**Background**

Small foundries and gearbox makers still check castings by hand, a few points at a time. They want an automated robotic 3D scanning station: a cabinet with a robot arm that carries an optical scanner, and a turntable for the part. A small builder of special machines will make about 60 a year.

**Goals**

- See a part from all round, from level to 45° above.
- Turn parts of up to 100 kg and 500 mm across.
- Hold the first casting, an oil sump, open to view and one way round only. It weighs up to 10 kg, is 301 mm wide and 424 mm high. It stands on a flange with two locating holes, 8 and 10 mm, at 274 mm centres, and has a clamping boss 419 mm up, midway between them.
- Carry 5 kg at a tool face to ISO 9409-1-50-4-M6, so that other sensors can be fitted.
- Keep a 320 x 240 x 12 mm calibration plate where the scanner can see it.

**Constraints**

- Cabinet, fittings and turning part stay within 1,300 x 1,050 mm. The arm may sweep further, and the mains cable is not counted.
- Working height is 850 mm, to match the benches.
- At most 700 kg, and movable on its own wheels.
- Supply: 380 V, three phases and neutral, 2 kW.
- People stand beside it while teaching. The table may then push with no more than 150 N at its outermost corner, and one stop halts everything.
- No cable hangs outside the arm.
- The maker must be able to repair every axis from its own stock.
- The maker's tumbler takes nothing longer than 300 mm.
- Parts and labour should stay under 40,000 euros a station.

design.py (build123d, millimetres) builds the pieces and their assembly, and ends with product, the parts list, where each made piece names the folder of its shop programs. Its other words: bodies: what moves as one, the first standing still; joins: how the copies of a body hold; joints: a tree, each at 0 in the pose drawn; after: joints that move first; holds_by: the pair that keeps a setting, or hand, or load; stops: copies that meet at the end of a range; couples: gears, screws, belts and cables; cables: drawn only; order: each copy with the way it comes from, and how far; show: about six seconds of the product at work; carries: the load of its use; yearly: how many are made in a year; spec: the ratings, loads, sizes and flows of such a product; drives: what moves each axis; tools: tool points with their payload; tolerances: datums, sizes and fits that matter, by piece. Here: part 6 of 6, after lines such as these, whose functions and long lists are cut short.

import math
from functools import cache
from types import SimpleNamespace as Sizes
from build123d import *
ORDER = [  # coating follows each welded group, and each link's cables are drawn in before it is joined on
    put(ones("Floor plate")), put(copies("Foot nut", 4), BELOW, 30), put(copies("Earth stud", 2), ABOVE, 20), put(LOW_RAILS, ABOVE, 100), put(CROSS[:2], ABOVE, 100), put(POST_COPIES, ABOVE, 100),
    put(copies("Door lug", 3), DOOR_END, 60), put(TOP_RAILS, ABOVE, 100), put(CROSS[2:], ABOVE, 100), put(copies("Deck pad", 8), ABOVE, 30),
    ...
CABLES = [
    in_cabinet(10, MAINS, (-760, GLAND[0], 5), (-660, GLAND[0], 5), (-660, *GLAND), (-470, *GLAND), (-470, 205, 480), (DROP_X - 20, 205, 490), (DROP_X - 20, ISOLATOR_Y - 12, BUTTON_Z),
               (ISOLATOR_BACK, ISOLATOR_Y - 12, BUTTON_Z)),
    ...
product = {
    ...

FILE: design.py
    # Mains, 380 V, three phases and neutral, 16 A, 2.5 mm2: gland, isolator, breaker and filter, all with four poles, and terminal row.
    #   Earth goes to a stud of its own on the floor plate, and from a second one to the row's earth terminals. From there deck, end panel,
    #   both skins, door and button plate each have a wire and a stud; toothed washers bond the hood to the deck.
    #   From the row's fuse terminals, 220 V (phase to neutral) to the computer (2.5 A) and the control supply (1.2 A), each fused at 6.3 A on 0.75 mm2,
    #   and through both contactors in series to the arm controller (6 A) and the table's servo drive (2 A), on 1 mm2 and fused at 10 A.
    # 24 V, 10 A, from the control supply: PLC, safety relay, Ethernet switch, contactor coils, two fans, home sensor, buttons, scanner, arm controller's logic.
    #   The safety relay reads, each on two channels: the stop button; the arm controller's safety outputs, which repeat the pendant's stop and
    #   its enabling switch; the guard socket (a door switch, or an area scanner's two outputs); and the key switch, which selects teaching.
    #   Either stop drops both contactors, and opens the controller's safety input and the servo drive's STO, so it halts arm and table alike.
    #   In teaching, arm and table have torque only while the enabling switch is held. In teaching, and whenever the guard circuit is open or unplugged,
    #   the relay puts the arm in its reduced mode, and the servo drive safely limits the table to 10 degrees a second and 30 N m (120 N at the portal's corner).
    #   The yellow button resets the relay through both contactors' mirror contacts, so a welded contactor bars the next start; the PLC reads the relay's state.
    #   The other buttons, the selector and the home sensor go to PLC inputs.
    #   With the contactors open, the controller makes 48 V, 1 A from the 24 V while the pendant's release key is held, and frees one brake at a time.
    # 48 V, 13 A, from the arm controller, with CAN: the trunk cable runs from its socket under the base from drive board to drive board, and ends at J6.
    #   What the motors feed back as they brake or lower the arm goes into the controller's brake resistor, which holds the rail under 54 V.
    #   The trunk has thin-walled FEP cores of 0.5 mm2, one to each power contact of its plugs: two a pole as far as J4's inlet, and one a pole from there.
    #   Each wrist board has a fuse of 6.3 A at its inlet.
    #   A wrist board's inlet has six poles and its outlet four, so the trunk cannot be plugged in behind the fuse.
    #   Each board has its motor's bridge, the brake's switch and inputs for both encoders. The motors take 10.9 A, and 14 A at the joint's peak,
    #   on 1 mm2 (J1 to J3), and 4.4 A at most on 0.5 mm2 (J4 to J6), each through a keyed plug.
    # Table: the servo drive feeds motor and brake by the orange cable and reads the encoder by the green one.
    # Scanner: a lead of 3 x 0.34 mm2 brings 24 V, 1.7 A (fused at 3 A in the row) and the PLC's start signal, also to the tool socket;
    #   one fibre carries gigabit Ethernet both ways (1000BASE-BX). Both unplug under the arm's base, under each joint's cap and under the scanner;
    #   the fibre's eight couplings take 2.4 dB. A length is threaded on the bench: the lead first, then the fibre, then the trunk's bare contacts.
    #   In the scanner a switch joins the fibre to one patch lead for each camera and one for the projector; its fourth port is free for service.
    #   Over these the computer loads patterns, sets the LED's current and reads faults, and by the projector's serial port it sets and reads the trigger board.
    #   That board feeds the switch, feeds and triggers both cameras and the projector, and switches the fan and the two aiming lasers (5 V).
    #   No plug fits another kind's socket: JST PH with 3, 5 and 2 poles for inlet, projector and switch, GH with 3 and 2 for cameras and fan, SH for the lasers.
    # End panel: network, USB and monitor sockets of the computer, the socket of the controller's teach pendant, and the guard socket.
    "cables": CABLES,
    "order": ORDER,
    "show": [
        {"move": {"J1": 26, "J2": -4, "J3": -3, "J4": -24, "J5": 6, "J6": -16, "table": 40}, "seconds": 1},
        {"move": {"J1": 0, "J2": -72, "J3": -14, "J4": 88, "J5": 0, "J6": 27, "table": 110}, "seconds": 1.5},
        {"move": {"J1": 47, "J2": -72, "J3": -22, "J4": 92, "J5": -4, "J6": -60, "table": 170}, "seconds": 1.3},
        {"move": {"J1": 51, "J2": -37, "J3": -23, "J4": 74, "J5": 31, "J6": -57, "table": 220}, "seconds": 1.1},
        {"move": {"J1": 0, "J2": 0, "J3": 0, "J4": 0, "J5": 0, "J6": 0, "table": 280}, "seconds": 1.3},
    ],
    "spec": {"grams": 600000, "volts": 380, "watts": 2000},
}
